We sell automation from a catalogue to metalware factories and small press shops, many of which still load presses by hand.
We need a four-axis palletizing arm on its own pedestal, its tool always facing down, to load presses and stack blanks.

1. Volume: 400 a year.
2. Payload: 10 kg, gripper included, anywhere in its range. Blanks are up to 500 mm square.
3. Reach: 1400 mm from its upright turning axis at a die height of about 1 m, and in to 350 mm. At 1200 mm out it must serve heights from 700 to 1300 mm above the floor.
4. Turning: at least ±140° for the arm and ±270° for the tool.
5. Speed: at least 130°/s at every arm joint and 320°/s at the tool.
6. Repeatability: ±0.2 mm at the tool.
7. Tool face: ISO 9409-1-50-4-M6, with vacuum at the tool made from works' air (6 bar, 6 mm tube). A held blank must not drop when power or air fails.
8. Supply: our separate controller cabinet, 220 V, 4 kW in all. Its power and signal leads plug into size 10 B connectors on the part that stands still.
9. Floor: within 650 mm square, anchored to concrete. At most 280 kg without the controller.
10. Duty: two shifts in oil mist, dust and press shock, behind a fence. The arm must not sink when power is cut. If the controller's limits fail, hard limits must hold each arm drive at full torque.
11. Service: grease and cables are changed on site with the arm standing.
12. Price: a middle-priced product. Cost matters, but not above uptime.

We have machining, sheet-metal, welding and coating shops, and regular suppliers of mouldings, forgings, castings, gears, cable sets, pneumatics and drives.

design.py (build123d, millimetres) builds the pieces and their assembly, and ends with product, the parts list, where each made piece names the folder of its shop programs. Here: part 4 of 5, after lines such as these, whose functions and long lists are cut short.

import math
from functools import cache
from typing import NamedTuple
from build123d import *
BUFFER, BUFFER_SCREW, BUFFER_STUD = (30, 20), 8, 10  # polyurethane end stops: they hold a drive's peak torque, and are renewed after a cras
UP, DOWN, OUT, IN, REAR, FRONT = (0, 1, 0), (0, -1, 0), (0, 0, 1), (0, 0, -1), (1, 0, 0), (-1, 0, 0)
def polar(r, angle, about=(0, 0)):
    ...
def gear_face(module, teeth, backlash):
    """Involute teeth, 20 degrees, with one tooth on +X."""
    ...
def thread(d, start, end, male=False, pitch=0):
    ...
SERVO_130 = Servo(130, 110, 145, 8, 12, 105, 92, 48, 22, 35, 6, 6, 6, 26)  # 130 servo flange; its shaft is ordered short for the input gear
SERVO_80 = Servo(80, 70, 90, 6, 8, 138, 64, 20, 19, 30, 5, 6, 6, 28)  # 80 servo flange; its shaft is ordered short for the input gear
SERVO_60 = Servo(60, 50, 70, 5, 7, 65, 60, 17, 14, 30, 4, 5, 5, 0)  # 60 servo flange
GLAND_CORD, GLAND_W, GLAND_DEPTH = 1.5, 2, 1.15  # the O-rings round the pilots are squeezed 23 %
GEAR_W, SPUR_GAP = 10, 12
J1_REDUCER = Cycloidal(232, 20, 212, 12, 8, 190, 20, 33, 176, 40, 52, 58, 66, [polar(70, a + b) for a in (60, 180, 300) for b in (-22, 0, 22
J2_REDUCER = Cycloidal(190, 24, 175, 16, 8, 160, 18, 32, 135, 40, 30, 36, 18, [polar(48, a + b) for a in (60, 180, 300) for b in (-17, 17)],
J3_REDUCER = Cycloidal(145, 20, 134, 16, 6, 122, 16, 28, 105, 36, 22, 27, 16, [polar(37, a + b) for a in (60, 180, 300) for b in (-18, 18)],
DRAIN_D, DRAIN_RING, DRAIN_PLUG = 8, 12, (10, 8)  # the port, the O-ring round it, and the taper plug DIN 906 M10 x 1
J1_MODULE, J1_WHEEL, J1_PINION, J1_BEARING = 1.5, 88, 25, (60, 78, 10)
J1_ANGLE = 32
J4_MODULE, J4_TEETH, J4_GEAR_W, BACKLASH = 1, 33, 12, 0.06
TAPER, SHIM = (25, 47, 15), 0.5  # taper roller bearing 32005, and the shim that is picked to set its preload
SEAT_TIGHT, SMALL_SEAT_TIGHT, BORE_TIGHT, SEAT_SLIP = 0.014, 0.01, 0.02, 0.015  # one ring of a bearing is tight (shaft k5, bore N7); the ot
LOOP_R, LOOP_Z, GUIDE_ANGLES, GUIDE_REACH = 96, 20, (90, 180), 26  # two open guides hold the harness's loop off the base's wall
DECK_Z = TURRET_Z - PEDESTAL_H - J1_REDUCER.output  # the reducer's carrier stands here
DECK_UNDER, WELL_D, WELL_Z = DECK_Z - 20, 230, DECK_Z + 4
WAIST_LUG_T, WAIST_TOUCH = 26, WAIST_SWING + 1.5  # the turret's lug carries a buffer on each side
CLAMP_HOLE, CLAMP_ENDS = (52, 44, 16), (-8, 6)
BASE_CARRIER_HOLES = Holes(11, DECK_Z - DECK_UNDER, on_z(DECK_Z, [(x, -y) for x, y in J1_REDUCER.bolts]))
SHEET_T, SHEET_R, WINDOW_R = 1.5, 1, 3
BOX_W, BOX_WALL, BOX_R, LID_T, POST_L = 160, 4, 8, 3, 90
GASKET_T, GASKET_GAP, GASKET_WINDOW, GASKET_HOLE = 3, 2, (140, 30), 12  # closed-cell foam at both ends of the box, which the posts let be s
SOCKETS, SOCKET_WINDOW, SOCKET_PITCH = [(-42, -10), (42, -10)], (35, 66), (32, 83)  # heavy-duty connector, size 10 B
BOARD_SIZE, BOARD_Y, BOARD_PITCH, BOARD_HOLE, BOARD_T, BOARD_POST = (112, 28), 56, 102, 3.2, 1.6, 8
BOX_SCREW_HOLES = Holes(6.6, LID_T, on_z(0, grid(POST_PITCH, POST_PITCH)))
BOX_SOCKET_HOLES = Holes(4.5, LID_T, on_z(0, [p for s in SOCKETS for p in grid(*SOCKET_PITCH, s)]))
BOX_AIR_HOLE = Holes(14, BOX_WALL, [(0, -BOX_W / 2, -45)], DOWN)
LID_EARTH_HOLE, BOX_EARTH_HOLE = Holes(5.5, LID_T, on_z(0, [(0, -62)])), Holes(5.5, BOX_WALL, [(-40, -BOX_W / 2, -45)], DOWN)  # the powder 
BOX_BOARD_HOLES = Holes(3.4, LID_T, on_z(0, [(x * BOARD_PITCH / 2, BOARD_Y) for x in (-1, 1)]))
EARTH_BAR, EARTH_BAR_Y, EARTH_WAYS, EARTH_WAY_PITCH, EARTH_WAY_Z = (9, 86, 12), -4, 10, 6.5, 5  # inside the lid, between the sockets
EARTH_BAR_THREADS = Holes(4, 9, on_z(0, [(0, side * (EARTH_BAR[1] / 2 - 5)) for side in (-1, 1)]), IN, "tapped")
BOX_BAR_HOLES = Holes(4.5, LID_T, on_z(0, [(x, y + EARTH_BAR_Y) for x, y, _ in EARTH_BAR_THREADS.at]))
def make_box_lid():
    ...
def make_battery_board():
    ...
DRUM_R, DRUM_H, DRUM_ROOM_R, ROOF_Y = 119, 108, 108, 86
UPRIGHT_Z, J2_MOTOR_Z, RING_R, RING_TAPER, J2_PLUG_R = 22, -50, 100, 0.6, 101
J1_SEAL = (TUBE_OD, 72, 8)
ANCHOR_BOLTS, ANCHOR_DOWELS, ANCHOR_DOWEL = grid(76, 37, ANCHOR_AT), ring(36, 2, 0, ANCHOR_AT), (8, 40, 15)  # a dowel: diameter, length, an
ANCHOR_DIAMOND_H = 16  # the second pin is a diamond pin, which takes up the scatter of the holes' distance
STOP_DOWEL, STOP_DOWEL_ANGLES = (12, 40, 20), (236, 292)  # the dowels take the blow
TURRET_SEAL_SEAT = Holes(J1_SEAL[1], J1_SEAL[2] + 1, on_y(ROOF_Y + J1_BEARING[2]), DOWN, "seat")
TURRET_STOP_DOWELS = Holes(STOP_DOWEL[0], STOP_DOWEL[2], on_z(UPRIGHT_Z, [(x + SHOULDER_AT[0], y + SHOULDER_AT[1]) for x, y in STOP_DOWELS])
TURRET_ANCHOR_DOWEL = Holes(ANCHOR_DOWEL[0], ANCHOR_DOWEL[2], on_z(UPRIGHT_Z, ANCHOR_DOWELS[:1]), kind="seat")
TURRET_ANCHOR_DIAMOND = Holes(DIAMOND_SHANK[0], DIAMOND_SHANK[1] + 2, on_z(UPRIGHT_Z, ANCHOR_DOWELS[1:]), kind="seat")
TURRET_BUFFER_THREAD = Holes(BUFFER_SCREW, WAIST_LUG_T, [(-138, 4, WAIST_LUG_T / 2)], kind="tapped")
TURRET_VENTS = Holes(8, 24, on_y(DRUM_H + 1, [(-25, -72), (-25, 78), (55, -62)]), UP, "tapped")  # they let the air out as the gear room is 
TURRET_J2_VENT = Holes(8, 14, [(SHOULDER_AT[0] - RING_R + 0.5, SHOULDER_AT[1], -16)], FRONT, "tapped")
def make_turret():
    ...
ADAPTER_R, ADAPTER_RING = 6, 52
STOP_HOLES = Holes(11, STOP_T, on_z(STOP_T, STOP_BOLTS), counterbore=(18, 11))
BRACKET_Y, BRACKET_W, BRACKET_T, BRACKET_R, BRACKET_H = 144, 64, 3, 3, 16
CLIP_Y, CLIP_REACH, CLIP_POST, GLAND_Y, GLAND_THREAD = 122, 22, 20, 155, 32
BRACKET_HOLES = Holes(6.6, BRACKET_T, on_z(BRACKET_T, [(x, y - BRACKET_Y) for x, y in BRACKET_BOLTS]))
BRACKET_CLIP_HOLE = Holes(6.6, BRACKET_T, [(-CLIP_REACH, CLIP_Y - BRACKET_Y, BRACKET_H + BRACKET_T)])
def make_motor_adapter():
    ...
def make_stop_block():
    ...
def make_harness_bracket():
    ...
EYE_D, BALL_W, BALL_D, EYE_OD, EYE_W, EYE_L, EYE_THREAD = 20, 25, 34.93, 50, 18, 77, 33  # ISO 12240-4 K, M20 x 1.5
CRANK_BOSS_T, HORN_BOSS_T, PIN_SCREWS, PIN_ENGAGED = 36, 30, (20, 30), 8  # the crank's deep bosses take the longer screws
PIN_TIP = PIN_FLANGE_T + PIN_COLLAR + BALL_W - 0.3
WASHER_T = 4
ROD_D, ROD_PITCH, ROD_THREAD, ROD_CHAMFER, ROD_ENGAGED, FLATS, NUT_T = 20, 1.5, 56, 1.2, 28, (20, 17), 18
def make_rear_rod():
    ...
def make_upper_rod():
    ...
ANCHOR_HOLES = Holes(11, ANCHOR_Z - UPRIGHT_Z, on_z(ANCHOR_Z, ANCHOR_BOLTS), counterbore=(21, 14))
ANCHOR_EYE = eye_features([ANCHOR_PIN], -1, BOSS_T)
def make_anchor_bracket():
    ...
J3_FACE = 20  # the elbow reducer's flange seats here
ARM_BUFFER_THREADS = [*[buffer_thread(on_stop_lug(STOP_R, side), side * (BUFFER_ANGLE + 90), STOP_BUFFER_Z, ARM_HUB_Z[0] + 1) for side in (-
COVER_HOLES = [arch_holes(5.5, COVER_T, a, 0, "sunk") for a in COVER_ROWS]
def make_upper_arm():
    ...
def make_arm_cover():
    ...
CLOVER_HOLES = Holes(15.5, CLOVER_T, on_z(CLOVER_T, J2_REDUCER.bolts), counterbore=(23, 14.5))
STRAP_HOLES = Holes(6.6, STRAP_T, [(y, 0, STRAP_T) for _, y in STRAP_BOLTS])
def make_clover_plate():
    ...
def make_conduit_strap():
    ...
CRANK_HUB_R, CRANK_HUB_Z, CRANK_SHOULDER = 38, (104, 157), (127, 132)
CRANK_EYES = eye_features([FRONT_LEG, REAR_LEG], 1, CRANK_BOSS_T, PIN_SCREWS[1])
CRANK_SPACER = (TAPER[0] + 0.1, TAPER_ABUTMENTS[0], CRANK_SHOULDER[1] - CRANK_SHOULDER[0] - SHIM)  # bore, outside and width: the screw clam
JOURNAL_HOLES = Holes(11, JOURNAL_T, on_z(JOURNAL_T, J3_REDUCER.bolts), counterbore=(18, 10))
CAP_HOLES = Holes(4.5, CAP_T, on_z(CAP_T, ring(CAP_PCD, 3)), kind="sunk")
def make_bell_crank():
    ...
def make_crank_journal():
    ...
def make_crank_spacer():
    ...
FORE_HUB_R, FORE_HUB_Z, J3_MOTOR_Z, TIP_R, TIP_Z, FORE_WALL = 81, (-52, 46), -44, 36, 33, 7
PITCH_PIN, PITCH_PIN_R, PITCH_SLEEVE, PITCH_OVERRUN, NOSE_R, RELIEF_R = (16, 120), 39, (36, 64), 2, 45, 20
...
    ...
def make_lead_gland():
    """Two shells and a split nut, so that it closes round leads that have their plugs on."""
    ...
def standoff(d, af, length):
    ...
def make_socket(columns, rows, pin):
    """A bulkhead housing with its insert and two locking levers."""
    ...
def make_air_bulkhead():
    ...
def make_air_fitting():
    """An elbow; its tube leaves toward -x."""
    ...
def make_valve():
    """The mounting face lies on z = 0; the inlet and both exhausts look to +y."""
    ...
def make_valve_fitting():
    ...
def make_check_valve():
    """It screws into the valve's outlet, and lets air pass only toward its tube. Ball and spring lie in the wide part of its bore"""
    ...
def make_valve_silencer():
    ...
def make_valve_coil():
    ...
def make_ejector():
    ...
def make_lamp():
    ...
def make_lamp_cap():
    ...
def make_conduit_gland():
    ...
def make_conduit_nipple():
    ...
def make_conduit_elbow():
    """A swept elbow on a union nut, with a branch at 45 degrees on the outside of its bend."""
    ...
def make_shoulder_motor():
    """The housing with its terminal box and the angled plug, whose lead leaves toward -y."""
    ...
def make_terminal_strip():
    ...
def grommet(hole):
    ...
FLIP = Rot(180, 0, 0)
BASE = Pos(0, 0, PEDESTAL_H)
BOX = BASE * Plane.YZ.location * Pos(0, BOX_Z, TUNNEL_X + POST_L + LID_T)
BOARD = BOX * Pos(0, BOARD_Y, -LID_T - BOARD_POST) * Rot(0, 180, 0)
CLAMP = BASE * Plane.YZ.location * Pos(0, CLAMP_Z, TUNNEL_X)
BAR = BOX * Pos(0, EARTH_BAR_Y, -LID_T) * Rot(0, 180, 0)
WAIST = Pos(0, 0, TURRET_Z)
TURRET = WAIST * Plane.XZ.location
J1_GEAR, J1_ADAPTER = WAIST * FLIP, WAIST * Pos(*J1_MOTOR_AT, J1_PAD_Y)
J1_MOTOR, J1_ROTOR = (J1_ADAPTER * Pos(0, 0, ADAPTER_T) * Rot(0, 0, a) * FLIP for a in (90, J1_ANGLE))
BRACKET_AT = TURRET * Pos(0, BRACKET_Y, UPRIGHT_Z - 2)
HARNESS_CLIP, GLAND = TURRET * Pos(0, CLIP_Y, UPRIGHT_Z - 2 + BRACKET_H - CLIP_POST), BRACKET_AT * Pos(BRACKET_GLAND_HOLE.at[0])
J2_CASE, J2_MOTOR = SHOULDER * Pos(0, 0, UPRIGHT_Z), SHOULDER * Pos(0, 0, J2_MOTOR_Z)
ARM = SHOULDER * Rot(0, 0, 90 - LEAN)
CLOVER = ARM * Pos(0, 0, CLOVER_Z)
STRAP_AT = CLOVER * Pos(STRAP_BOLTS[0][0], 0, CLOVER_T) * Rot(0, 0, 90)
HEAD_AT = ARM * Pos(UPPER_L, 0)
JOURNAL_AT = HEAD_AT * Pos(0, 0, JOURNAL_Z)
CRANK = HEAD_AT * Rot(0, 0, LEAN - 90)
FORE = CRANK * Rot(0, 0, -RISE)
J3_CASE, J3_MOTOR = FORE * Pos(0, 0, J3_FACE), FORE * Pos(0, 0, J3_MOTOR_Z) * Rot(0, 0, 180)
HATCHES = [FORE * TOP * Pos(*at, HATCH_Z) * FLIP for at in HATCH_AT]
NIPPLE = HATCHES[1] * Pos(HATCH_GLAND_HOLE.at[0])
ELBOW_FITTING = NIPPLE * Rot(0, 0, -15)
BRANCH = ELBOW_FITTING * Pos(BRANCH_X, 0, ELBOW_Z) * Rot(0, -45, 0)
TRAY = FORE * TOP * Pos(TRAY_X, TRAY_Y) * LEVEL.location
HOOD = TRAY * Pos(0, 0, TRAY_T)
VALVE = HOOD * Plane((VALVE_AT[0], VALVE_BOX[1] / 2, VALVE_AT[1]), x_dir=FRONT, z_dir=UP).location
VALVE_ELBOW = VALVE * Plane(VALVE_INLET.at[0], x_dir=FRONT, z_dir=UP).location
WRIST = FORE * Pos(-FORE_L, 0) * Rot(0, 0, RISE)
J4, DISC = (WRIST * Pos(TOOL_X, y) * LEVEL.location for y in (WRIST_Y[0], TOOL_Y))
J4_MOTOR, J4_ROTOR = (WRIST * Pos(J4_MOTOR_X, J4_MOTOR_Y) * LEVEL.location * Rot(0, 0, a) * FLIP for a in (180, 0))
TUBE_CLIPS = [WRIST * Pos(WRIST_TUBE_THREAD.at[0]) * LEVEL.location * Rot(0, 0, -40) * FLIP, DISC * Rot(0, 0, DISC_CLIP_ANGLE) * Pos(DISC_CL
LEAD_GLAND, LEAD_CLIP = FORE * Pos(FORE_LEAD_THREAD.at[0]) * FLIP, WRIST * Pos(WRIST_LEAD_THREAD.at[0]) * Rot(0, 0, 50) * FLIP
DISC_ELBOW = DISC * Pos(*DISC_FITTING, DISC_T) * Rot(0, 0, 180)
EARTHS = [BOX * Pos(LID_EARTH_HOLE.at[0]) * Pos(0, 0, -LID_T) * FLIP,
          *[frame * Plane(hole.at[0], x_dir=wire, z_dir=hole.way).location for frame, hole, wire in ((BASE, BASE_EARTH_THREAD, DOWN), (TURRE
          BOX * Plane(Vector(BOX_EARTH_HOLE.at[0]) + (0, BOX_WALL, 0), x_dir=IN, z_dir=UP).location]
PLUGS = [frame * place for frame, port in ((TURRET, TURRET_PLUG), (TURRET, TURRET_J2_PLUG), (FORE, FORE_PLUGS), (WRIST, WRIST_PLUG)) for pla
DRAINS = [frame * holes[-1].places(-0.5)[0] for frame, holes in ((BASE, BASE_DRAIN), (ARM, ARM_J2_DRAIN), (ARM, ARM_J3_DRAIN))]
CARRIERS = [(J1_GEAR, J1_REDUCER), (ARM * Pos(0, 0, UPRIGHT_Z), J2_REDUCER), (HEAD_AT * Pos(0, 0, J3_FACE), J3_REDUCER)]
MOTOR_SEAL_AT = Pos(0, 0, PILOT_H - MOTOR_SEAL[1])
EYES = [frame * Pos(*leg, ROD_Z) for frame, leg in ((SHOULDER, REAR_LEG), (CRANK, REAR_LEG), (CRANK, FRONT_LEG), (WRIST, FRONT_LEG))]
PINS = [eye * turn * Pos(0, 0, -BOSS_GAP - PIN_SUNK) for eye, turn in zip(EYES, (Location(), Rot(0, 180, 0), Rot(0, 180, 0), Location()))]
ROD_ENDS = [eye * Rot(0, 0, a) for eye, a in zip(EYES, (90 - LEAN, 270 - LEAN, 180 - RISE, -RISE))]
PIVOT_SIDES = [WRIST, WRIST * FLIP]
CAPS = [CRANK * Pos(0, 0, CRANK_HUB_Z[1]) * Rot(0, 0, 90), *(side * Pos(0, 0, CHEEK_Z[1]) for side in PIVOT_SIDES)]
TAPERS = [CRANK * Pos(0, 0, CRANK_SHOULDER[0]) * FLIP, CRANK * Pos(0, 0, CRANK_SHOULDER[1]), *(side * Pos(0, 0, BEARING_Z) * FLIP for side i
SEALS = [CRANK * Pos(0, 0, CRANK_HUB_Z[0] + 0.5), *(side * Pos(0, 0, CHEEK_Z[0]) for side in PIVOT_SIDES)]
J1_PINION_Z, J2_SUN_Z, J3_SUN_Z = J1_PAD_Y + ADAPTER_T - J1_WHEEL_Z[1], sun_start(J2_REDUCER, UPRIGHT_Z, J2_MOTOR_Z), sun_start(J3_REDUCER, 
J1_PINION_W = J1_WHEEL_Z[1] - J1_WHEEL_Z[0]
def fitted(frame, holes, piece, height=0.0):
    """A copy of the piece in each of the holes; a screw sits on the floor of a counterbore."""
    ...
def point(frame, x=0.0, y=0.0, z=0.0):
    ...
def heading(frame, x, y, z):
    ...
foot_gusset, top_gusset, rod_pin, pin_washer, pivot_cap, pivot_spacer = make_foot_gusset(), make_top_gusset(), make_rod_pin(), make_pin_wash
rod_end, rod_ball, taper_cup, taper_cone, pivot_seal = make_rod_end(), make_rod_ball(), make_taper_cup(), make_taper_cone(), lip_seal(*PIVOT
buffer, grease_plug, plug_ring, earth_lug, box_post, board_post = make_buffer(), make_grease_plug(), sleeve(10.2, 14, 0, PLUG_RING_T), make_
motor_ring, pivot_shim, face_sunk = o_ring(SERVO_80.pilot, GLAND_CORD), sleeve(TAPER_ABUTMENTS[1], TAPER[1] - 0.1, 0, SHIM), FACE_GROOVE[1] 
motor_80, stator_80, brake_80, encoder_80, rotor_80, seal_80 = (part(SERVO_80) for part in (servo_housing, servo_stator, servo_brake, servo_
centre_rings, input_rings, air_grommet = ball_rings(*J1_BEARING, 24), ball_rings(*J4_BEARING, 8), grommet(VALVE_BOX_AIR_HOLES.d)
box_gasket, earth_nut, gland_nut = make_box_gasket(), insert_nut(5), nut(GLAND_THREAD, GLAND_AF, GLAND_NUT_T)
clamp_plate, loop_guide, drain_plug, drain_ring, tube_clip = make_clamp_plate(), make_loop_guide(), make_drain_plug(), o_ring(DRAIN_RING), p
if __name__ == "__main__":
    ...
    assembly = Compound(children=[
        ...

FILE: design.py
        *[BOX * Pos(0, 0, z) * box_gasket for z in (-LID_T - POST_L, -LID_T - GASKET_T)],  # Box gasket
        BOX * make_box_lid(),  # Box lid-1
        *fitted(BOX, BOX_SCREW_HOLES, button_screw(6, 12)),  # Box screw
        BOX * Pos(*SOCKETS[0]) * make_socket(4, 3, 4),  # Power socket-1
        BOX * Pos(*SOCKETS[1]) * make_socket(6, 7, 1.6),  # Signal socket-1
        BAR * make_earth_bar(),  # Earth bar-1
        *fitted(BOX, BOX_BAR_HOLES, button_screw(4, 10)),  # Bar screw
        *[frame * earth_lug for frame in EARTHS],  # Earth lug
        *[copy for hole in (LID_EARTH_HOLE, BOX_EARTH_HOLE) for copy in fitted(BOX, hole, button_screw(5, 12))],  # Earth stud
        *[frame * Pos(0, 0, LUG_T) * earth_nut for frame in EARTHS[::4]],  # Earth nut
        *[frame * Pos(0, 0, LUG_T) * cap_screw(5, 8) for frame in EARTHS[1:4]],  # Earth screw
        *fitted(BOX, BOX_SOCKET_HOLES, cap_screw(4, 12), SOCKET_FLANGE),  # Socket screw
        *fitted(BOX, BOX_SOCKET_HOLES, nut(4, *NUT[4]), -LID_T - NUT[4][1]),  # Socket nut
        *fitted(BOX, BOX_AIR_HOLE, make_air_bulkhead()),  # Air bulkhead
        *fitted(BOX, BOX_AIR_HOLE, nut(14, 17, 4), -BOX_WALL - 4),  # Bulkhead nut
        *fitted(BOX, BOX_BOARD_HOLES, board_post, -LID_T - BOARD_POST),  # Board post
        *fitted(BOX, BOX_BOARD_HOLES, cap_screw(3, 6)),  # Post screw
        BOARD * make_battery_board(),  # Battery board-1
        *[BOARD * Pos(side * BOARD_PITCH / 2, 0, BOARD_T) * cap_screw(3, 5) for side in (-1, 1)],  # Board screw
        J1_GEAR * reducer_carrier(J1_REDUCER, J1_BEARING[0]),  # Waist reducer carrier-1
        *fitted(BASE, BASE_CARRIER_HOLES._replace(at=[(x, y, DECK_UNDER) for x, y, _ in BASE_CARRIER_HOLES.at], way=IN), cap_screw(10, 40)),  # Waist carrier screw
        J1_GEAR * reducer_case(J1_REDUCER, 15),  # Waist reducer case-1
        J1_GEAR * Pos(0, 0, ORING_Z) * spigot_ring(J1_REDUCER),  # Waist O-ring-1
        J1_GEAR * Pos(0, 0, J1_REDUCER.output - face_sunk) * o_ring(face_ring_d(J1_REDUCER.bore)),  # Waist face O-ring-1
        *fitted(J1_GEAR, case_screws(J1_REDUCER, 15), cap_screw(8, 35)),  # Waist case screw
        WAIST * Rot(0, 0, J1_ANGLE) * make_centre_gear(),  # Waist centre gear-1
        WAIST * Pos(0, 0, ROOF_Y) * centre_rings[0],  # Centre bearing inner ring-1
        WAIST * Pos(0, 0, ROOF_Y) * centre_rings[1],  # Centre bearing outer ring-1
        WAIST * Pos(0, 0, ROOF_Y + J1_BEARING[2] + TURRET_SEAL_SEAT.depth) * FLIP * lip_seal(*J1_SEAL),  # Tube seal-1
        TURRET * make_turret(),  # Turret-1
        *[TURRET * Pos(*TURRET_BUFFER_THREAD.at[0][:2]) * side * Pos(0, 0, WAIST_LUG_T / 2) * buffer for side in (Location(), FLIP)],  # Waist buffer
        BRACKET_AT * make_harness_bracket(),  # Harness bracket-1
        *[copy for holes in (BRACKET_HOLES, BRACKET_CLIP_HOLE) for copy in fitted(BRACKET_AT, holes, button_screw(6, 12))],  # Bracket screw
        HARNESS_CLIP * Pos(-CLIP_REACH, 0) * standoff(6, 10, CLIP_POST),  # Clip post-1
        HARNESS_CLIP * make_harness_clip(),  # Harness clip-1
        HARNESS_CLIP * Pos(-CLIP_REACH, 0, -HARNESS_LEGS) * FLIP * button_screw(6, 12),  # Harness clip screw-1
        GLAND * make_conduit_gland(),  # Conduit gland-1
        J1_ADAPTER * make_motor_adapter(),  # Motor adapter-1
        J1_ADAPTER * Pos(0, 0, GLAND_DEPTH / 2) * o_ring(ADAPTER_RING, GLAND_CORD),  # Adapter O-ring-1
        *[frame * Pos(0, 0, GLAND_DEPTH / 2) * motor_ring for frame in (J1_MOTOR, J3_MOTOR)],  # Motor O-ring
        *[frame * motor_80 for frame in (J1_MOTOR, J3_MOTOR)],  # Motor 1 kW
        *[frame * stator_80 for frame in (J1_MOTOR, J3_MOTOR)],  # Stator 1 kW
        *[frame * brake_80 for frame in (J1_MOTOR, J3_MOTOR)],  # Brake 1 kW
        *[frame * encoder_80 for frame in (J1_MOTOR, J3_MOTOR)],  # Encoder 1 kW
        *[frame * rotor_80 for frame in (J1_ROTOR, J3_MOTOR)],  # Rotor 1 kW
        *[frame * MOTOR_SEAL_AT * seal_80 for frame in (J1_MOTOR, J3_MOTOR)],  # Oil seal 1 kW
        J1_ROTOR * input_gear(SERVO_80, gear_face(J1_MODULE, J1_PINION, BACKLASH), J1_PINION_Z, J1_PINION_W),  # Waist pinion-1
        *[frame * Pos(0, 0, z) * cap_screw(SERVO_80.end_screw, 30) for frame, z in ((J1_ROTOR, J1_PINION_Z + J1_PINION_W), (J2_MOTOR, J2_SUN_Z + GEAR_W), (J3_MOTOR, J3_SUN_Z + GEAR_W))],  # Pinion screw
        *fitted(J1_MOTOR, motor_screws(SERVO_80), cap_screw(6, 25)),  # Waist motor screw
        *[frame * plug_ring for frame in PLUGS],  # Plug ring
        *[frame * Pos(0, 0, PLUG_RING_T) * grease_plug for frame in PLUGS],  # Grease plug
        *[copy for frame, vents in ((TURRET, TURRET_VENTS), (TURRET, TURRET_J2_VENT), (WRIST, WRIST_VENT)) for copy in fitted(frame, vents, set_screw(8, 10), -2)],  # Vent screw
        *[frame * drain_plug for frame in DRAINS],  # Drain plug
        *[frame * Pos(*polar(*reducer.drain), reducer.output - face_sunk) * drain_ring for frame, reducer in CARRIERS],  # Drain O-ring
        J2_CASE * reducer_case(J2_REDUCER, 0),  # Shoulder reducer case-1
        ARM * Pos(0, 0, UPRIGHT_Z) * reducer_carrier(J2_REDUCER),  # Shoulder reducer carrier-1
        J2_CASE * Pos(0, 0, ORING_Z) * spigot_ring(J2_REDUCER),  # Shoulder O-ring-1
        J2_CASE * Pos(0, 0, J2_REDUCER.output - face_sunk) * o_ring(face_ring_d(J2_REDUCER.bore)),  # Shoulder face O-ring-1
        J2_MOTOR * Pos(0, 0, GLAND_DEPTH / 2) * o_ring(SERVO_130.pilot, GLAND_CORD),  # Shoulder motor O-ring-1
        *fitted(J2_CASE, case_screws(J2_REDUCER, 0), cap_screw(8, 40)),  # Shoulder case screw
        J2_MOTOR * make_shoulder_motor(),  # Shoulder motor-1
        J2_MOTOR * servo_stator(SERVO_130),  # Shoulder stator-1
        J2_MOTOR * servo_brake(SERVO_130),  # Shoulder brake-1
        J2_MOTOR * servo_encoder(SERVO_130),  # Shoulder encoder-1
        J2_MOTOR * servo_rotor(SERVO_130),  # Shoulder rotor-1
        J2_MOTOR * MOTOR_SEAL_AT * servo_seal(SERVO_130),  # Shoulder oil seal-1
        J2_MOTOR * input_gear(SERVO_130, Face(Wire.make_circle(J2_REDUCER.sun / 2)), J2_SUN_Z, GEAR_W),  # Shoulder input gear-1
        *fitted(J2_MOTOR, motor_screws(SERVO_130), cap_screw(8, 25)),  # Shoulder motor screw
        J2_CASE * make_stop_block(),  # Stop block-1
        *fitted(J2_CASE, STOP_HOLES, cap_screw(10, 35)),  # Stop screw

        *fitted(TURRET, TURRET_STOP_DOWELS, dowel(*STOP_DOWEL[:2], SEAT_TIGHT), -STOP_DOWEL[2]),  # Stop dowel
        TURRET * make_anchor_bracket(),  # Anchor bracket-1
        TURRET * TURRET_ANCHOR_DOWEL.places(-ANCHOR_DOWEL[2])[0] * dowel(*ANCHOR_DOWEL[:2]),  # Anchor dowel-1
        TURRET * Pos(TURRET_ANCHOR_DIAMOND.at[0]) * Rot(0, 0, 90) * diamond_pin(ANCHOR_DOWEL[0], ANCHOR_DIAMOND_H),  # Anchor diamond pin-1
        *fitted(TURRET, ANCHOR_HOLES, sleeve(10.5, 20, 0, 2)),  # Anchor washer
        *fitted(TURRET, ANCHOR_HOLES, cap_screw(10, 60), 2),  # Anchor screw
        ARM * make_upper_arm(),  # Upper arm-1
        *[copy for seat in ARM_BUFFER_THREADS for copy in fitted(ARM, seat, buffer)],  # Arm buffer
        CLOVER * make_clover_plate(),  # Clover plate-1
        *fitted(CLOVER, CLOVER_HOLES, cap_screw(14, 55)),  # Hub screw
        STRAP_AT * make_conduit_strap(),  # Conduit strap-1
        *fitted(STRAP_AT, STRAP_HOLES, cap_screw(6, 10)),  # Strap screw
        ARM * make_arm_cover(),  # Arm cover-1
        *[copy for row in COVER_HOLES for copy in fitted(ARM, row, sunk_screw(5, 16))],  # Cover screw
        HEAD_AT * Pos(0, 0, J3_FACE) * reducer_carrier(J3_REDUCER),  # Elbow reducer carrier-1
        JOURNAL_AT * make_crank_journal(),  # Crank journal-1
        *fitted(JOURNAL_AT, JOURNAL_HOLES, cap_screw(10, 55)),  # Journal screw
        CRANK * Pos(0, 0, CRANK_SHOULDER[0]) * make_crank_spacer(),  # Crank spacer-1
        TAPERS[1] * Pos(0, 0, -SHIM) * sleeve(*CRANK_SPACER[:2], 0, SHIM),  # Crank shim-1
        TAPERS[1] * Pos(0, 0, TAPER[2]) * pin_washer,  # Pin washer-5
        TAPERS[1] * Pos(0, 0, TAPER[2] + WASHER_T) * button_screw(8, 16),  # Preload screw-1
        *[side * Pos(0, 0, BEARING_Z) * pivot_shim for side in PIVOT_SIDES],  # Pivot shim
        CRANK * make_bell_crank(),  # Bell crank-1
        *[frame * taper_cup for frame in TAPERS],  # Taper bearing cup
        *[frame * taper_cone for frame in TAPERS],  # Taper bearing cone
        *[frame * pivot_seal for frame in SEALS],  # Pivot seal
        *[frame * pivot_cap for frame in CAPS],  # Pivot cap
        *[copy for frame in CAPS for copy in fitted(frame, CAP_HOLES, sunk_screw(4, 12))],  # Cap screw
        *[frame * rod_pin for frame in PINS],  # Rod pin
        *[copy for frame, eye in ((TURRET, ANCHOR_EYE), (WRIST, WRIST_EYE)) for copy in fitted(frame, eye[2], cap_screw(5, PIN_SCREWS[0]))],  # Pin screw
        *fitted(CRANK, CRANK_EYES[2], cap_screw(5, PIN_SCREWS[1])),  # Long pin screw
        *[frame * rod_ball for frame in EYES],  # Rod end ball
        PINS[0] * Pos(0, 0, PIN_TIP + 0.3) * pin_washer,  # Pin washer-1
        PINS[1] * Pos(0, 0, PIN_TIP + 0.3) * pin_washer,  # Pin washer-2
        PINS[2] * Pos(0, 0, PIN_TIP + 0.3) * pin_washer,  # Pin washer-3
        PINS[3] * Pos(0, 0, PIN_TIP + 0.3) * pin_washer,  # Pin washer-4
        *[frame * Pos(0, 0, PIN_TIP + 0.3 + WASHER_T) * cap_screw(8, 16) for frame in PINS],  # Eye screw
        *[frame * rod_end for frame in ROD_ENDS[::2]],  # Rod end right
        *[frame * rod_end for frame in ROD_ENDS[1::2]],  # Rod end left
        *[frame * Plane.YZ.offset(EYE_L).location * nut(ROD_D, 30, NUT_T) for frame in ROD_ENDS[::2]],  # Lock nut right
        *[frame * Plane.YZ.offset(EYE_L).location * nut(ROD_D, 30, NUT_T) for frame in ROD_ENDS[1::2]],  # Lock nut left
        ROD_ENDS[0] * Plane.YZ.offset(EYE_L - ROD_ENGAGED).location * make_rear_rod(),  # Rear rod-1
        ROD_ENDS[2] * Plane.YZ.offset(EYE_L - ROD_ENGAGED).location * make_upper_rod(),  # Upper rod-1
        FORE * make_forearm(),  # Forearm-1
        J3_CASE * reducer_case(J3_REDUCER, 11.25),  # Elbow reducer case-1
        J3_CASE * Pos(0, 0, ORING_Z) * spigot_ring(J3_REDUCER),  # Elbow O-ring-1
        J3_CASE * Pos(0, 0, J3_REDUCER.output - face_sunk) * o_ring(face_ring_d(J3_REDUCER.bore)),  # Elbow face O-ring-1
        *fitted(J3_CASE, case_screws(J3_REDUCER, 11.25), cap_screw(6, 35)),  # Elbow case screw
        J3_MOTOR * input_gear(SERVO_80, Face(Wire.make_circle(J3_REDUCER.sun / 2)), J3_SUN_Z, GEAR_W),  # Elbow input gear-1
        *fitted(J3_MOTOR, motor_screws(SERVO_80), cap_screw(6, 16)),  # Elbow motor screw
        LEAD_GLAND * make_lead_gland(),  # Lead gland-1
        HATCHES[0] * make_front_hatch(),  # Front hatch-1
        HATCHES[1] * make_rear_hatch(),  # Rear hatch-1
        *[copy for frame, holes in zip(HATCHES, HATCH_HOLES) for copy in fitted(frame, holes, button_screw(4, 8))],  # Hatch screw
        NIPPLE * make_conduit_nipple(),  # Conduit nipple-1
        ELBOW_FITTING * make_conduit_elbow(),  # Conduit elbow-1
        *[frame * Pos(0, 0, -wall) * FLIP * gland_nut for frame, wall in ((NIPPLE, SHEET_T), (GLAND, BRACKET_T))],  # Conduit nut
        TRAY * make_valve_tray(),  # Valve tray-1
        HOOD * Pos(*EJECTOR_AT) * make_ejector(),  # Vacuum ejector-1
        *fitted(TRAY, TRAY_THREADS, cap_screw(3, 25), EJECTOR_H),  # Ejector screw
        HOOD * Pos(*TERMINALS_AT) * make_terminal_strip(),  # Terminal strip-1
        *fitted(TRAY, TRAY_TERMINAL_THREADS, cap_screw(3, 12), TERMINALS_SEAT),  # Terminal screw
        HOOD * make_valve_box(),  # Valve box-1
        *fitted(HOOD, VALVE_BOX_HOLES, button_screw(5, 12)),  # Tray screw
        VALVE * make_valve(),  # Solenoid valve-1
        VALVE * make_valve_coil(),  # Valve coil-1
        VALVE_ELBOW * make_air_fitting(),  # Valve elbow-1
        VALVE * VALVE_OUTLETS.places()[0] * make_valve_fitting(),  # Valve fitting-1
        VALVE * VALVE_OUTLETS.places()[1] * make_check_valve(),  # Check valve-1
        *fitted(VALVE, VALVE_EXHAUSTS, make_valve_silencer()),  # Valve silencer
        *fitted(HOOD, VALVE_BOX_VALVE_HOLES, cap_screw(3, 25), VALVE_T),  # Valve screw
        *fitted(HOOD, VALVE_BOX_VALVE_HOLES, FLIP * insert_nut(3), -SHEET_T),  # Valve nut
        *fitted(HOOD, VALVE_BOX_LAMP_HOLE, make_lamp()),  # Signal lamp
        *fitted(HOOD, VALVE_BOX_LAMP_HOLE, make_lamp_cap()),  # Lamp cap
        *fitted(HOOD, VALVE_BOX_LAMP_HOLE, nut(22, 27, 5), -SHEET_T - 5),  # Lamp nut
        *fitted(HOOD, VALVE_BOX_AIR_HOLES, air_grommet),  # Air grommet
        *fitted(HOOD, VALVE_BOX_LEAD_HOLE, grommet(VALVE_BOX_LEAD_HOLE.d)),  # Lead grommet
        WRIST * make_wrist_pin(),  # Wrist pin-1
        *[side * Pos(0, 0, TIP_Z) * pivot_spacer for side in PIVOT_SIDES],  # Pivot spacer
        PIVOT_SIDES[0] * Pos(0, 0, BEARING_Z) * pin_washer,  # Pin washer-6
        PIVOT_SIDES[1] * Pos(0, 0, BEARING_Z) * pin_washer,  # Pin washer-7
        *[side * Pos(0, 0, BEARING_Z + WASHER_T) * button_screw(8, 16) for side in PIVOT_SIDES],  # Pivot screw
        WRIST * make_wrist_housing(),  # Wrist housing-1
        WRIST * Pos(*PITCH_PIN_AT, -CHEEK_Z[1]) * make_pitch_stop_pin(),  # Pitch stop pin-1
        WRIST * Pos(*PITCH_PIN_AT) * sleeve(PITCH_PIN[0] - 0.4, PITCH_SLEEVE[0], -PITCH_SLEEVE[1] / 2, PITCH_SLEEVE[1] / 2),  # Pitch stop sleeve-1
        J4_MOTOR * Pos(0, 0, GLAND_DEPTH / 2) * o_ring(SERVO_60.pilot, GLAND_CORD),  # Wrist motor O-ring-1
        J4 * Pos(0, 0, GLAND_DEPTH / 2) * o_ring(GEAR_ROOM_D, GLAND_CORD),  # Plate O-ring-1
        J4 * Pos(0, 0, J4_RING_Z - GLAND_DEPTH / 2) * o_ring(J4_SPIGOT_D, GLAND_CORD),  # Wrist case O-ring-1
        J4_MOTOR * servo_housing(SERVO_60),  # Wrist motor-1
        J4_MOTOR * servo_stator(SERVO_60),  # Wrist stator-1
        J4_MOTOR * servo_encoder(SERVO_60),  # Wrist encoder-1
        J4_ROTOR * servo_rotor(SERVO_60),  # Wrist rotor-1
        J4_MOTOR * MOTOR_SEAL_AT * servo_seal(SERVO_60),  # Wrist oil seal-1
        *fitted(J4_MOTOR, motor_screws(SERVO_60), cap_screw(5, 16)),  # Wrist motor screw
        J4_ROTOR * Pos(0, 0, SERVO_60.shoulder) * make_motor_gear(),  # Motor gear-1
        J4_ROTOR * Pos(0, 0, SERVO_60.shoulder + MOTOR_GEAR_L) * sleeve(5.3, 20, 0, 1.5),  # Motor gear washer-1
        J4_ROTOR * Pos(0, 0, SERVO_60.shoulder + MOTOR_GEAR_L + 1.5) * cap_screw(SERVO_60.end_screw, 12),  # Motor gear screw-1
        J4 * make_bearing_plate(),  # Bearing plate-1
        *[J4 * Pos(0, 0, z) * input_rings[0] for z in J4_BEARING_Z],  # Input bearing inner ring
        *[J4 * Pos(0, 0, z) * input_rings[1] for z in J4_BEARING_Z],  # Input bearing outer ring
        J4 * Pos(0, 0, J4_BEARING[2]) * make_bearing_spacer(),  # Bearing spacer-1
        J4 * make_gear_shaft(),  # Gear shaft-1
        J4 * Pos(J4_SHAFT_D / 2 - KEY_SUNK, 0, KEY_Z) * make_key(),  # Shaft key-1
        J4 * make_wave_generator(),  # Wave generator-1
        J4 * Pos(0, 0, -J4_HUB_L) * FLIP * sleeve(4.3, 15, 0, 1.5),  # Generator washer-1
        J4 * Pos(0, 0, -J4_HUB_L - 1.5) * FLIP * cap_screw(4, 10),  # Generator screw-1
        J4 * make_strain_case(),  # Wrist reducer case-1
        J4 * make_strain_output(),  # Wrist reducer output-1
        *fitted(J4, STRAIN_SCREWS, cap_screw(5, 40)),  # Wrist case screw
        J4 * Pos(0, 0, J4_OUTPUT_Z + face_sunk) * o_ring(face_ring_d(STRAIN_BORE)),  # Wrist face O-ring-1
        *[frame * tube_clip for frame in TUBE_CLIPS],  # Tube clip
        LEAD_CLIP * p_clip(LEAD_EYE, 8.6),  # Lead clip-1
        *[frame * Pos(0, 0, CLIP_T) * button_screw(4, 8) for frame in (*TUBE_CLIPS, LEAD_CLIP)],  # Clip screw
        DISC * make_tool_disc(),  # Tool disc-1
        *fitted(DISC, DISC_HOLES, cap_screw(5, 16)),  # Disc screw
        DISC_ELBOW * make_air_fitting(),  # Disc fitting-1
    ])

    RED, BLACK, WHITE, DARK = "#e32636 paint", "#0e0e0e paint", "#f4f5f6 paint", "blackened steel"
    # The A356 castings are ordered solution-treated and aged (T6), as they come from the foundry; their programs have no step for it
    # All castings are fettled and shot-blasted at the foundry; on those too long to tumble, the cut edges that no chamfer mill reaches are brushed round by hand before painting
    IRON, CAST, STEEL, SHEET, ALLOY, CASE = "ductile iron", "aluminium A356", "mild steel S235", "steel DC01", "alloy steel 42CrMo4", "case-hardening steel 16MnCr5"
    MADE = {
        "Foot plate": (STEEL, WHITE), "Column": (STEEL, WHITE), "Foot gusset": (STEEL, WHITE), "Top gusset": (STEEL, WHITE), "Top plate": (STEEL, WHITE),
        "Base": (IRON, BLACK), "Clamp plate": (STEEL, BLACK), "Cable tube": (STEEL, DARK), "Connector box": (STEEL, BLACK), "Box lid": (STEEL, BLACK), "Box gasket": ("foam", "black rubber"), "Battery board": ("FR4", "green plastic"),
        "Turret": (IRON, BLACK), "Motor adapter": ("aluminium 6061-T6", "black anodised aluminium"), "Stop block": ("steel C45", DARK), "Harness bracket": (STEEL, BLACK), "Anchor bracket": (CAST, RED),
        "Upper arm": (CAST, RED), "Arm cover": ("aluminium 5052-H32", RED), "Clover plate": (STEEL, DARK), "Conduit strap": (SHEET, BLACK),
        "Crank journal": (ALLOY, DARK), "Crank spacer": ("steel C45", "steel"), "Bell crank": (CAST, RED), "Pivot cap": ("steel C45", "#55595e steel"), "Rod pin": (ALLOY, DARK), "Pin washer": ("steel C45", DARK),
        "Rear rod": ("steel C45", "zinc steel"), "Upper rod": ("steel C45", "zinc steel"),
        "Forearm": (CAST, RED), "Front hatch": (SHEET, BLACK), "Rear hatch": (SHEET, BLACK), "Valve tray": (STEEL, RED), "Valve box": (SHEET, RED),
        "Wrist pin": (ALLOY, "steel"), "Pivot spacer": (ALLOY, "steel"), "Wrist housing": (CAST, RED), "Bearing plate": ("aluminium 6061-T6", "aluminium"),
        "Bearing spacer": ("steel C45", "steel"), "Gear shaft": (CASE, "steel"), "Motor gear": (CASE, "steel"), "Tool disc": ("aluminium 6061-T6", "aluminium")}
    # Socket screws are class 12.9, button and countersunk ones 10.9. All go in with thread locker, the vent screws and drain plugs with thread sealant, the earth screws dry.
    SCREWS = {
        "Regulator screw": "ISO4762 M5x10", "Base screw": "ISO4762 M16x40", "Box screw": "ISO7380 M6x12", "Socket screw": "ISO4762 M4x12", "Post screw": "ISO4762 M3x6", "Board screw": "ISO4762 M3x5",
        "Waist carrier screw": "ISO4762 M10x40", "Waist case screw": "ISO4762 M8x35", "Pinion screw": "ISO4762 M6x30", "Waist motor screw": "ISO4762 M6x25", "Vent screw": "ISO4026 M8x10",
        "Shoulder case screw": "ISO4762 M8x40", "Shoulder motor screw": "ISO4762 M8x25", "Stop screw": "ISO4762 M10x35", "Anchor screw": "ISO4762 M10x60", "Hub screw": "ISO4762 M14x55",
        "Strap screw": "ISO4762 M6x10", "Cover screw": "ISO10642 M5x16", "Journal screw": "ISO4762 M10x55", "Preload screw": "ISO7380 M8x16", "Cap screw": "ISO10642 M4x12",
        "Pin screw": "ISO4762 M5x20", "Eye screw": "ISO4762 M8x16", "Elbow case screw": "ISO4762 M6x35", "Elbow motor screw": "ISO4762 M6x16", "Hatch screw": "ISO7380 M4x8",
        "Ejector screw": "ISO4762 M3x25", "Terminal screw": "ISO4762 M3x12", "Tray screw": "ISO7380 M5x12", "Valve screw": "ISO4762 M3x25", "Wrist motor screw": "ISO4762 M5x16", "Motor gear screw": "ISO4762 M5x12",
        "Generator screw": "ISO4762 M4x10", "Wrist case screw": "ISO4762 M5x40", "Disc screw": "ISO4762 M5x16", "Socket nut": "ISO4032 M4", "Valve nut": "ISO10511 M3",
        "Lock nut right": "ISO4032 M20x1.5", "Base dowel": "ISO2338 10x24", "Earth stud": "ISO7380 M5x12", "Earth nut": "ISO7040 M5", "Earth screw": "ISO4762 M5x8",
        "Clip screw": "ISO7380 M4x8", "Bracket screw": "ISO7380 M6x12", "Harness clip screw": "ISO7380 M6x12", "Pivot screw": "ISO7380 M8x16", "Anchor dowel": "ISO2338 8x40",
        "Long pin screw": "ISO4762 M5x30", "Guide screw": "ISO4762 M5x10", "Clamp screw": "ISO7380 M5x10", "Bar screw": "ISO7380 M4x10"}
    RINGS = {"Adapter O-ring": (ADAPTER_RING, GLAND_CORD), "Motor O-ring": (SERVO_80.pilot, GLAND_CORD), "Shoulder motor O-ring": (SERVO_130.pilot, GLAND_CORD),
             "Wrist motor O-ring": (SERVO_60.pilot, GLAND_CORD), "Plate O-ring": (GEAR_ROOM_D, GLAND_CORD), "Wrist case O-ring": (J4_SPIGOT_D, GLAND_CORD), "Drain O-ring": (DRAIN_RING, ORING_CORD),
             **{f"{joint} face O-ring": (face_ring_d(bore), ORING_CORD) for joint, bore in (("Waist", J1_REDUCER.bore), ("Shoulder", J2_REDUCER.bore), ("Elbow", J3_REDUCER.bore), ("Wrist", STRAIN_BORE))}}

    def unit(name, parts):
        """The parts of something that is sold under one name: material, finish, grams and threads of each."""
        return {part: {"bought": name, "material": material, "finish": finish, "grams": grams, **({"threads": threads[0]} if threads else {})} for part, (material, finish, grams, *threads) in parts.items()}

    def along_z(d, start, end, male=False, pitch=0):
        return [thread(d, (0, 0, start), (0, 0, end), male, pitch)]

    def eye_thread(hand):
        return [{**thread(ROD_D, (EYE_L, 0, 0), (EYE_L - EYE_THREAD, 0, 0), pitch=ROD_PITCH), "hand": hand}]

    BOUGHT = {
        **unit("hollow cycloidal reducer 232, 32.54 to 1, 490 N m, with main bearings, lip seal, grease port and centre gear", {
            "Waist reducer case": ("alloy steel", "#4c4c50 steel", 3600), "Waist reducer carrier": ("alloy steel", "steel", 10200, carrier_threads(J1_REDUCER).threads()), "Waist centre gear": ("alloy steel", "steel", 1900)}),
        **unit("cycloidal reducer 190, 121 to 1, 412 N m, with main bearings, lip seal, grease port and input gear", {
            "Shoulder reducer case": ("alloy steel", "grey steel", 3500), "Shoulder reducer carrier": ("alloy steel", "steel", 5800, carrier_threads(J2_REDUCER).threads()), "Shoulder input gear": ("alloy steel", "steel", 140)}),
        **unit("cycloidal reducer 145, 81 to 1, 167 N m, with main bearings, lip seal, grease port and input gear", {
            "Elbow reducer case": ("alloy steel", "grey steel", 1700), "Elbow reducer carrier": ("alloy steel", "steel", 3000, carrier_threads(J3_REDUCER).threads()), "Elbow input gear": ("alloy steel", "steel", 110)}),
        **unit("strain wave reducer unit 25, 50 to 1, 39 N m, with sealed crossed roller bearing", {
            "Wrist reducer case": ("alloy steel", "steel", 900), "Wrist reducer output": ("alloy steel", "grey steel", 470, STRAIN_THREADS.threads()), "Wave generator": ("bearing steel", "steel", 130)}),
        **unit("input pinion, module 1.5, 25 teeth, case-hardened, bore 19", {"Waist pinion": ("alloy steel", "steel", 240)}),
        **unit("AC servo motor 80 flange, 220 V 1 kW, 3.18 N m, 3000 rpm, 24 V brake, absolute encoder, with oil seal", {
            "Motor 1 kW": ("aluminium", BLACK, 750), "Stator 1 kW": ("steel and copper", "copper", 1450), "Brake 1 kW": ("steel", "grey steel", 600), "Encoder 1 kW": ("PA6", "black plastic", 120),
            "Rotor 1 kW": ("steel", "steel", 980, shaft_thread(SERVO_80).threads()), "Oil seal 1 kW": ("rubber NBR", "black rubber", 4)}),
        **unit("AC servo motor 130 flange, 220 V 1.5 kW, 4.77 N m, 3000 rpm, 24 V brake, absolute encoder, with oil seal", {
            "Shoulder motor": ("aluminium", "#38383c paint", 1700), "Shoulder stator": ("steel and copper", "copper", 2700), "Shoulder brake": ("steel", "grey steel", 1400), "Shoulder encoder": ("aluminium", BLACK, 400),
            "Shoulder rotor": ("steel", "steel", 2000, shaft_thread(SERVO_130).threads()), "Shoulder oil seal": ("rubber NBR", "black rubber", 5)}),
        **unit("AC servo motor 60 flange, 220 V 400 W, 1.27 N m, 3000 rpm, absolute encoder, with oil seal", {
            "Wrist motor": ("aluminium", "aluminium", 270), "Wrist stator": ("steel and copper", "copper", 250), "Wrist encoder": ("PA6", "black plastic", 70), "Wrist rotor": ("steel", "steel", 380, shaft_thread(SERVO_60).threads()),
            "Wrist oil seal": ("rubber NBR", "black rubber", 3)}),
        **unit("thin section bearing 60 x 78 x 10, radial, clearance C3, 11.4 kN", {"Centre bearing inner ring": ("bearing steel", "steel", 55), "Centre bearing outer ring": ("bearing steel", "steel", 50)}),
        **unit("taper roller bearing 32005, 25 x 47 x 15", {"Taper bearing cup": ("bearing steel", "ground steel", 36), "Taper bearing cone": ("bearing steel", "ground steel", 74)}),
        **unit("deep groove ball bearing 12 x 28 x 8, clearance C3, greased for life, 5.4 kN", {"Input bearing inner ring": ("bearing steel", "steel", 10), "Input bearing outer ring": ("bearing steel", "steel", 12)}),
        **unit("female rod end M20 x 1.5, bore 20, 42.5 kN, right-hand or left-hand", {
            "Rod end right": ("steel", "zinc steel", 300, eye_thread("right")), "Rod end left": ("steel", "zinc steel", 300, eye_thread("left")), "Rod end ball": ("bearing steel", "chrome", 94)}),
        **unit("hexagon nut M20 x 1.5, left-hand", {"Lock nut left": ("steel", DARK, 62, [{**along_z(ROD_D, 0, NUT_T, pitch=ROD_PITCH)[0], "hand": "left"}])}),
        **unit("rotary shaft seal 50 x 72 x 8, type A, nbr", {"Tube seal": ("rubber NBR", "black rubber", 38)}),
        **unit("rotary shaft seal 30 x 47 x 5, type A, nbr", {"Pivot seal": ("rubber NBR", "black rubber", 12)}),
        **unit("O-ring 186 x 2, NBR", {"Waist O-ring": ("rubber NBR", "black rubber", 2.4)}),
        **unit("O-ring 156 x 2, NBR", {"Shoulder O-ring": ("rubber NBR", "black rubber", 2)}),
        **unit("O-ring 118 x 2, NBR", {"Elbow O-ring": ("rubber NBR", "black rubber", 1.5)}),
        **unit("screw plug DIN908 M10x1, steel, hexagon socket 5", {"Grease plug": ("steel", "zinc steel", 7, along_z(10, 0, -PLUG_L, True, 1))}),
        **unit("taper screw plug DIN906 M10x1, steel, hexagon socket 5", {"Drain plug": ("steel", DARK, 3.9, along_z(DRAIN_PLUG[0], 0, -DRAIN_PLUG[1], True, 1))}),
        **unit("sealing ring DIN7603 10 x 14 x 1, copper", {"Plug ring": ("copper", "copper", 0.6)}),
        **unit("polyurethane stop buffer 30 x 20, 95 Shore A, stud M8", {name: ("TPU on steel", "black rubber", 30, along_z(BUFFER_SCREW, 0, -BUFFER_STUD, True)) for name in ("Waist buffer", "Arm buffer")}),
        **unit("polyurethane sleeve 36 x 64, bore 15.6, 80 Shore A", {"Pitch stop sleeve": ("TPU", "black rubber", 63)}),
        **unit("hardened pull-out dowel pin 16 m6 x 120, inside thread M8, air flat, steel, DIN 7979 D", {"Pitch stop pin": ("steel", "ground steel", 180, PULL_THREAD.threads())}),
        **unit("hardened dowel pin 12 m6 x 40, steel, ISO 8734", {"Stop dowel": ("steel", "ground steel", 35)}),
        "Anchor washer": {"bought": "ISO7089 M10", "finish": "zinc steel"},
        **unit("plastic cable guard bush, bore 40, for a 44 mm hole", {"Tube bush": ("acetal (POM)", "white plastic", 12)}),
        **unit("lined harness clip for a 25 mm bundle, long legs, hole 6.4", {"Harness clip": ("steel and rubber", "black rubber", 18)}),
        **unit("hexagon standoff M6 x 20, tapped through", {"Clip post": ("steel", "zinc steel", 9, along_z(6, 0, CLIP_POST))}),
        **unit("diamond locating pin DIN 6321 C, head 10 x 10, shank 6 x 9, hardened", {"Diamond pin": ("steel", "steel", 6.5)}),
        **unit("diamond locating pin DIN 6321 C, head 8 x 16, shank 6 x 9, hardened", {"Anchor diamond pin": ("steel", DARK, 6.2)}),
        **unit("precision shim ring 25 x 30 x 0.5, steel", {"Crank shim": ("steel", "steel", 0.8)}),
        **unit("precision shim ring 41 x 47 x 0.5, steel", {"Pivot shim": ("steel", "steel", 1.6)}),
        **unit("tubular cable lug, uninsulated, 2.5 mm2, hole 5.3", {"Earth lug": ("copper", "tin", 1.6)}),
        **unit("P-clip for 6 mm tube, M4", {"Tube clip": ("PA6", "black plastic", 0.4)}),
        **unit("lined P-clip for a 9 mm bundle, M4", {"Lead clip": ("steel and rubber", "black rubber", 3)}),
        **unit("open cable guide for a 25 mm bundle, foot for M5", {"Loop guide": ("PA6", "black plastic", 11)}),
        **unit("brass earth bar, 10 ways, 6 mm2, tapped M4 at both ends", {"Earth bar": ("brass", "brass", 68, EARTH_BAR_THREADS.threads())}),
        **unit("hexagon standoff M6 x 90, male and female", {"Box post": ("steel", "zinc steel", 60, along_z(6, 0, -10, True) + along_z(6, POST_L, POST_L - 12))}),

        **unit("hexagon standoff M3 x 8, tapped through", {"Board post": ("brass", "brass", 1.3, along_z(3, 0, BOARD_POST))}),
        **unit("heavy-duty connector, bulkhead housing 10 B with two levers, three modules of four contacts and earth, 40 A 830 V", {"Power socket": ("aluminium", "#b9bcbd paint", 190)}),
        **unit("heavy-duty connector, bulkhead housing 10 B with two levers, 42 contacts and earth, 10 A 250 V", {"Signal socket": ("aluminium", "#b9bcbd paint", 180)}),
        **unit("push-in bulkhead union for 6 mm tube, M14 x 1", {"Air bulkhead": ("brass", "nickel", 24, along_z(14, 0, -14, True, 1))}),
        **unit("hex lock nut M14x1", {"Bulkhead nut": ("brass", "nickel", 4, along_z(14, 0, 4, pitch=1))}),
        **unit("push-in elbow M5 for 6 mm tube, fixed by its lock nut", {"Disc fitting": ("brass", "#8fd98f plastic", 5, along_z(5, 0, -4, True))}),
        **unit("air filter regulator G1/4, 10 bar, with gauge, bracket and push-in fittings for 6 mm tube", {
            "Filter regulator": ("aluminium", "#d9d8d0 paint", 210, [thread(10, (0, 8, 26), (0, -4, 26), pitch=1)]),
            "Regulator knob": ("ABS", "black plastic", 15, [thread(10, (0, 8, 26), (0, -2, 26), True, 1)])}),
        **unit("pneumatic solenoid valve 5/2, M5, 24 V DC 3 W, spring return, with silencers and push-in fittings for 6 mm tube", {
            "Solenoid valve": ("aluminium", "aluminium", 55, [t for ports in (VALVE_OUTLETS, VALVE_INLET, VALVE_EXHAUSTS) for t in ports.threads()]), "Valve coil": ("PA6 over copper", "black plastic", 55),
            "Valve elbow": ("brass", "brass", 9, along_z(5, 0, -4, True)), "Valve fitting": ("brass", "brass", 7, along_z(5, 0, -3.5, True)), "Valve silencer": ("brass", "brass", 1.5, along_z(5, 0, -3.5, True))}),
        **unit("spring check valve M5, opens at 2 bar from the thread to the push-in port for 6 mm tube", {"Check valve": ("brass", "nickel", 11, along_z(5, 0, -3.5, True))}),
        **unit("vacuum ejector with non-return valve, throttled blow-off port and digital vacuum switch, 24 V, push-in ports for 6 mm tube", {"Vacuum ejector": ("PBT", "dark grey plastic", 120)}),
        **unit("signal beacon 48 mm, LED, 24 V 1 W, stud M22", {"Signal lamp": ("PC", "white plastic", 45, along_z(22, 0, -14, True, 1.5)), "Lamp cap": ("PC", "dark grey plastic", 12)}),
        **unit("hex lock nut M22x1.5", {"Lamp nut": ("PA6", "black plastic", 3, along_z(22, 0, 5, pitch=1.5))}),
        **unit("conduit swivel elbow 90 degrees with 21 mm branch, union nut and nipple M32 x 1.5, for 28.5 mm conduit", {
            "Conduit elbow": ("PA6", "black plastic", 34, along_z(GLAND_THREAD, UNION_Z[0], UNION_Z[1] - 2, pitch=1.5)),
            "Conduit nipple": ("PA6", "black plastic", 9, along_z(GLAND_THREAD, 0, -GLAND_IN, True, 1.5) + along_z(GLAND_THREAD, UNION_Z[0], UNION_Z[1] - 2, True, 1.5))}),
        **unit("straight conduit fitting M32 x 1.5, for 28.5 mm conduit", {"Conduit gland": ("PA6", "black plastic", 19, along_z(GLAND_THREAD, 0, -GLAND_IN, True, 1.5))}),
        **unit("hex lock nut M32x1.5", {"Conduit nut": ("brass", "nickel", 16, along_z(GLAND_THREAD, 0, GLAND_NUT_T, pitch=1.5))}),
        **unit("screw terminal strip, 6 ways, 2.5 mm2", {"Terminal strip": ("PA6 and brass", "white plastic", 16)}),
        **unit("multiple cable clamp insert for a 52 x 44 hole in a split 3 mm plate, slit, twelve holes", {"Harness clamp": ("rubber NBR", "black rubber", 38)}),
        **unit("split cable gland M20 x 1.5 with strain relief, insert for a 4 and a 5 mm lead", {"Lead gland": ("PA6", "black plastic", 12, along_z(FORE_LEAD_THREAD.d, 0, -GLAND_IN, True, 1.5))}),
        "Air grommet": {"bought": "rubber grommet for a 12 mm hole, 12 x 8, 1.5 mm panel", "material": "rubber", "finish": "black rubber", "grams": 0.91, "flexible": True},  # soft: folded to go through its hole
        "Lead grommet": {"bought": "rubber grommet for a 16 mm hole, 16 x 12, 1.5 mm panel", "material": "rubber", "finish": "black rubber", "grams": 1.38, "flexible": True},
        **unit("feather key 4 x 4 x 10 with round ends", {"Shaft key": ("steel C45", "steel", 1.1)}),
        **unit("wide washer 5.3 x 20 x 1.5", {"Motor gear washer": ("steel", "zinc steel", 3.4)}),
        **unit("wide washer 4.3 x 15 x 1.5", {"Generator washer": ("steel", "zinc steel", 1.9)})}

    def each(name, first, last=0):
        """The copies 1 to first, or first to last."""
        return [f"{name}-{k}" for k in (range(first, last + 1) if last else range(1, first + 1))]

    def one(*names):
        return [f"{name}-1" for name in names]

    def servo_80(k):
        return [f"{part} 1 kW-{k}" for part in ("Motor", "Stator", "Brake", "Encoder", "Oil seal")]

    def eye_parts(k):
        return [f"Rod pin-{k}", f"Rod end ball-{k}", f"Pin washer-{k}", f"Eye screw-{k}"]

    def rod_parts(k):
        return [f"{name} {hand}-{k}" for name in ("Rod end", "Lock nut") for hand in ("right", "left")]

    def put(copies, way=None, travel=60, **more):
        return {"put": [copies] if isinstance(copies, str) else copies, **({"from": list(way), "travel": travel} if way else {}), **more}

    def group(name, *steps):
        return {"group": name, "steps": list(steps)}

    def hinge(name, on, moves, frame, axis, **more):
        return {"name": name, "type": "hinge", "on": on, "moves": moves, "at": point(frame), "axis": list(axis), **more}

    def lead(d, finish, *stops):
        """A cable through its stops (body, frame, point, and a direction where it has a set one)."""
        points = [Vector(point(frame, *p)) for _, frame, p, *_ in stops]
        legs = [(b - a).normalized() for a, b in zip(points, points[1:])]
        ways = [legs[0], *((a + b).normalized() for a, b in zip(legs, legs[1:])), legs[-1]]
        return {"d": d, "finish": finish, "through": [[body, list(p), heading(frame, *way[0]) if way else [round(v, 4) for v in w]] for (body, frame, _, *way), p, w in zip(stops, points, ways)]}

    def bar_way(k, side):
        """Out of a way of the earth bar, to that side of the box, and away from the lid."""
        return ("base", BAR, (-side * 2, earth_way(k), EARTH_WAY_Z), (-side, 0, 0)), ("base", BAR, (-side * 17, earth_way(k), EARTH_WAY_Z + 14), OUT)

    def service_loop(contact, u, v):
        """From a socket's contact (x, y) or a way of the earth bar round the box to the place (u, v) of the clamp: the slack lets the lid come 100 off, for the cell and the base's window."""
        x, y = contact if isinstance(contact, tuple) else (17, EARTH_BAR_Y + earth_way(contact))
        start = [("base", BOX, (x, y, -13), IN)] if isinstance(contact, tuple) else bar_way(contact, 1)
        out = x + math.copysign(17, x)
        return *start, ("base", BOX, (out, y + 42, -60)), ("base", BOX, ((out + u) / 2, max(min(y, 0), v - 14) + 66, -55)), ("base", CLAMP, (u, v + 49, 56))

    def trunk(name, finish, contact, *stops):
        """A lead of the harness: through the clamp in the base's window, round the loop, up the cable tube into the turret's clip, and on through its stops."""
        d, (u, v), *_ = HARNESS[name]
        x, y = -CLAMP_SPREAD * u, CLAMP_SPREAD * v
        start = service_loop(contact, x, y) if contact else [("base", BOX, Vector(BOX_AIR_HOLE.at[0]) + (0, 14, 0), UP), ("base", CLAMP, (x, y - 20, 38))]
        return lead(d, finish, *start, *[("base", CLAMP, (x, y, z), IN) for z in CLAMP_ENDS[::-1]], *[("base", station, (0, u, v), REAR) for station in LOOP], ("turret", WAIST, (v, -u, CLIP_Y + 8), OUT), *stops)

    def arm_lead(name, finish, contact, *stops, branch=None):
        """A lead that goes on through the conduit: out of the elbow's branch, or round its bend into the forearm."""
        a, b = HARNESS[name][2]
        inside, side = [("turret", GLAND, (b, -a, -3), OUT)], Vector(heading(GLAND, *DOWN))
        for body, spot, way in CONDUIT["through"][:-1]:
            side = (side - Vector(way) * side.dot(Vector(way))).normalized()
            inside.append((body, Plane(spot, x_dir=side, z_dir=way).location, (a, b, 0), OUT))
        out = [(BRANCH, (*branch, z), OUT) for z in (16, BRANCH_L)] if branch else [(ELBOW_FITTING, (ELBOW_R, b, ELBOW_Z - a), FRONT), *[(ELBOW_FITTING, (a, b, z), IN) for z in (UNION_Z[1], -GLAND_IN)]]
        return trunk(name, finish, contact, *inside, ("forearm", ELBOW_FITTING, (ELBOW_L - 12, b, ELBOW_Z - a), FRONT), *[("forearm", *stop) for stop in out], *stops)

    def terminal(x):
        return "forearm", HOOD, (TERMINALS_AT[0] + x, TERMINALS_AT[1] - 8, 6), DOWN

    def plug_steps(k, way):
        return put(f"Plug ring-{k}", way, 20), put(f"Grease plug-{k}", way, 25)

    def drain_step(k):
        return put(f"Drain plug-{k}", heading(DRAINS[k - 1], *OUT), 20)

    def rod_steps(k, name):
        start, end = ROD_ENDS[2 * k - 2], ROD_ENDS[2 * k - 1]
        return group(name.lower(), put(f"{name}-1"), put(f"Lock nut right-{k}", heading(start, *FRONT)), put(f"Lock nut left-{k}", heading(end, *FRONT)),
                     put([f"Rod end right-{k}", f"Rod end ball-{2 * k - 1}"], heading(start, *FRONT)), put([f"Rod end left-{k}", f"Rod end ball-{2 * k}"], heading(end, *FRONT)))

    NEAR, FAR, ABOVE, BELOW, BEHIND, AHEAD = (0, -1, 0), (0, 1, 0), (0, 0, 1), (0, 0, -1), (1, 0, 0), (-1, 0, 0)
    BACK, HOOD_REAR, RUBBER, AIR, EARTH = heading(HOOD, *OUT), heading(HOOD, *REAR), "black rubber", "#1c1c1c plastic", "#9ac030 plastic"
    SHOULDER_DRIVE, WRIST_DRIVE = one("Shoulder motor", "Shoulder stator", "Shoulder brake", "Shoulder encoder", "Shoulder oil seal"), one("Wrist motor", "Wrist stator", "Wrist encoder", "Wrist oil seal")
    VALVE_PARTS = [*one("Solenoid valve", "Valve coil", "Valve elbow", "Valve fitting"), *each("Valve silencer", 2)]
    WRAPS = [("wrist", J4_MOTOR, (2, 68, 4)), *[("wrist", J4_MOTOR, (*polar(34.5 + 5.5 * (k % 2), 90 - 45 * k), -17 - 0.9 * k)) for k in range(1, 15)], ("wrist", J4_MOTOR, (-32, 32, -54))]  # the spare length of the encoder's lead
    # The harness lies in a loop in the base (place, heading and climb), free to turn in its two guides, so that 880 of its length take the waist's turn: 182 degrees a metre.
    LOOP = [BASE * Pos(x, y, z) * Rot(0, 0, a) * Rot(0, -climb, 0) for x, y, z, a, climb in (
        (92, 24, 53, 134, -18), (58, 72, 31, 134, -18), *((*polar(LOOP_R, a), LOOP_Z, a + 90, 0) for a in GUIDE_ANGLES), (-30, -96, 19, 347, 0), (25, -85, 28, 36, 19), (48, -44, 55, 89, 35), (23, -5, 97, 159, 43),
        (0, 0, DECK_Z - 4, 180, 90))]
    # The vacuum tube is a preformed coil of four turns on the disc, like a clock spring: the flange's turn of 300 degrees opens or closes it by a fifth, within the disc's rim.
    COIL = [(*polar(78 - 0.38 * k, 330 - 45 * k), DISC_T + 24.5 - 0.66 * k) for k in range(32)]
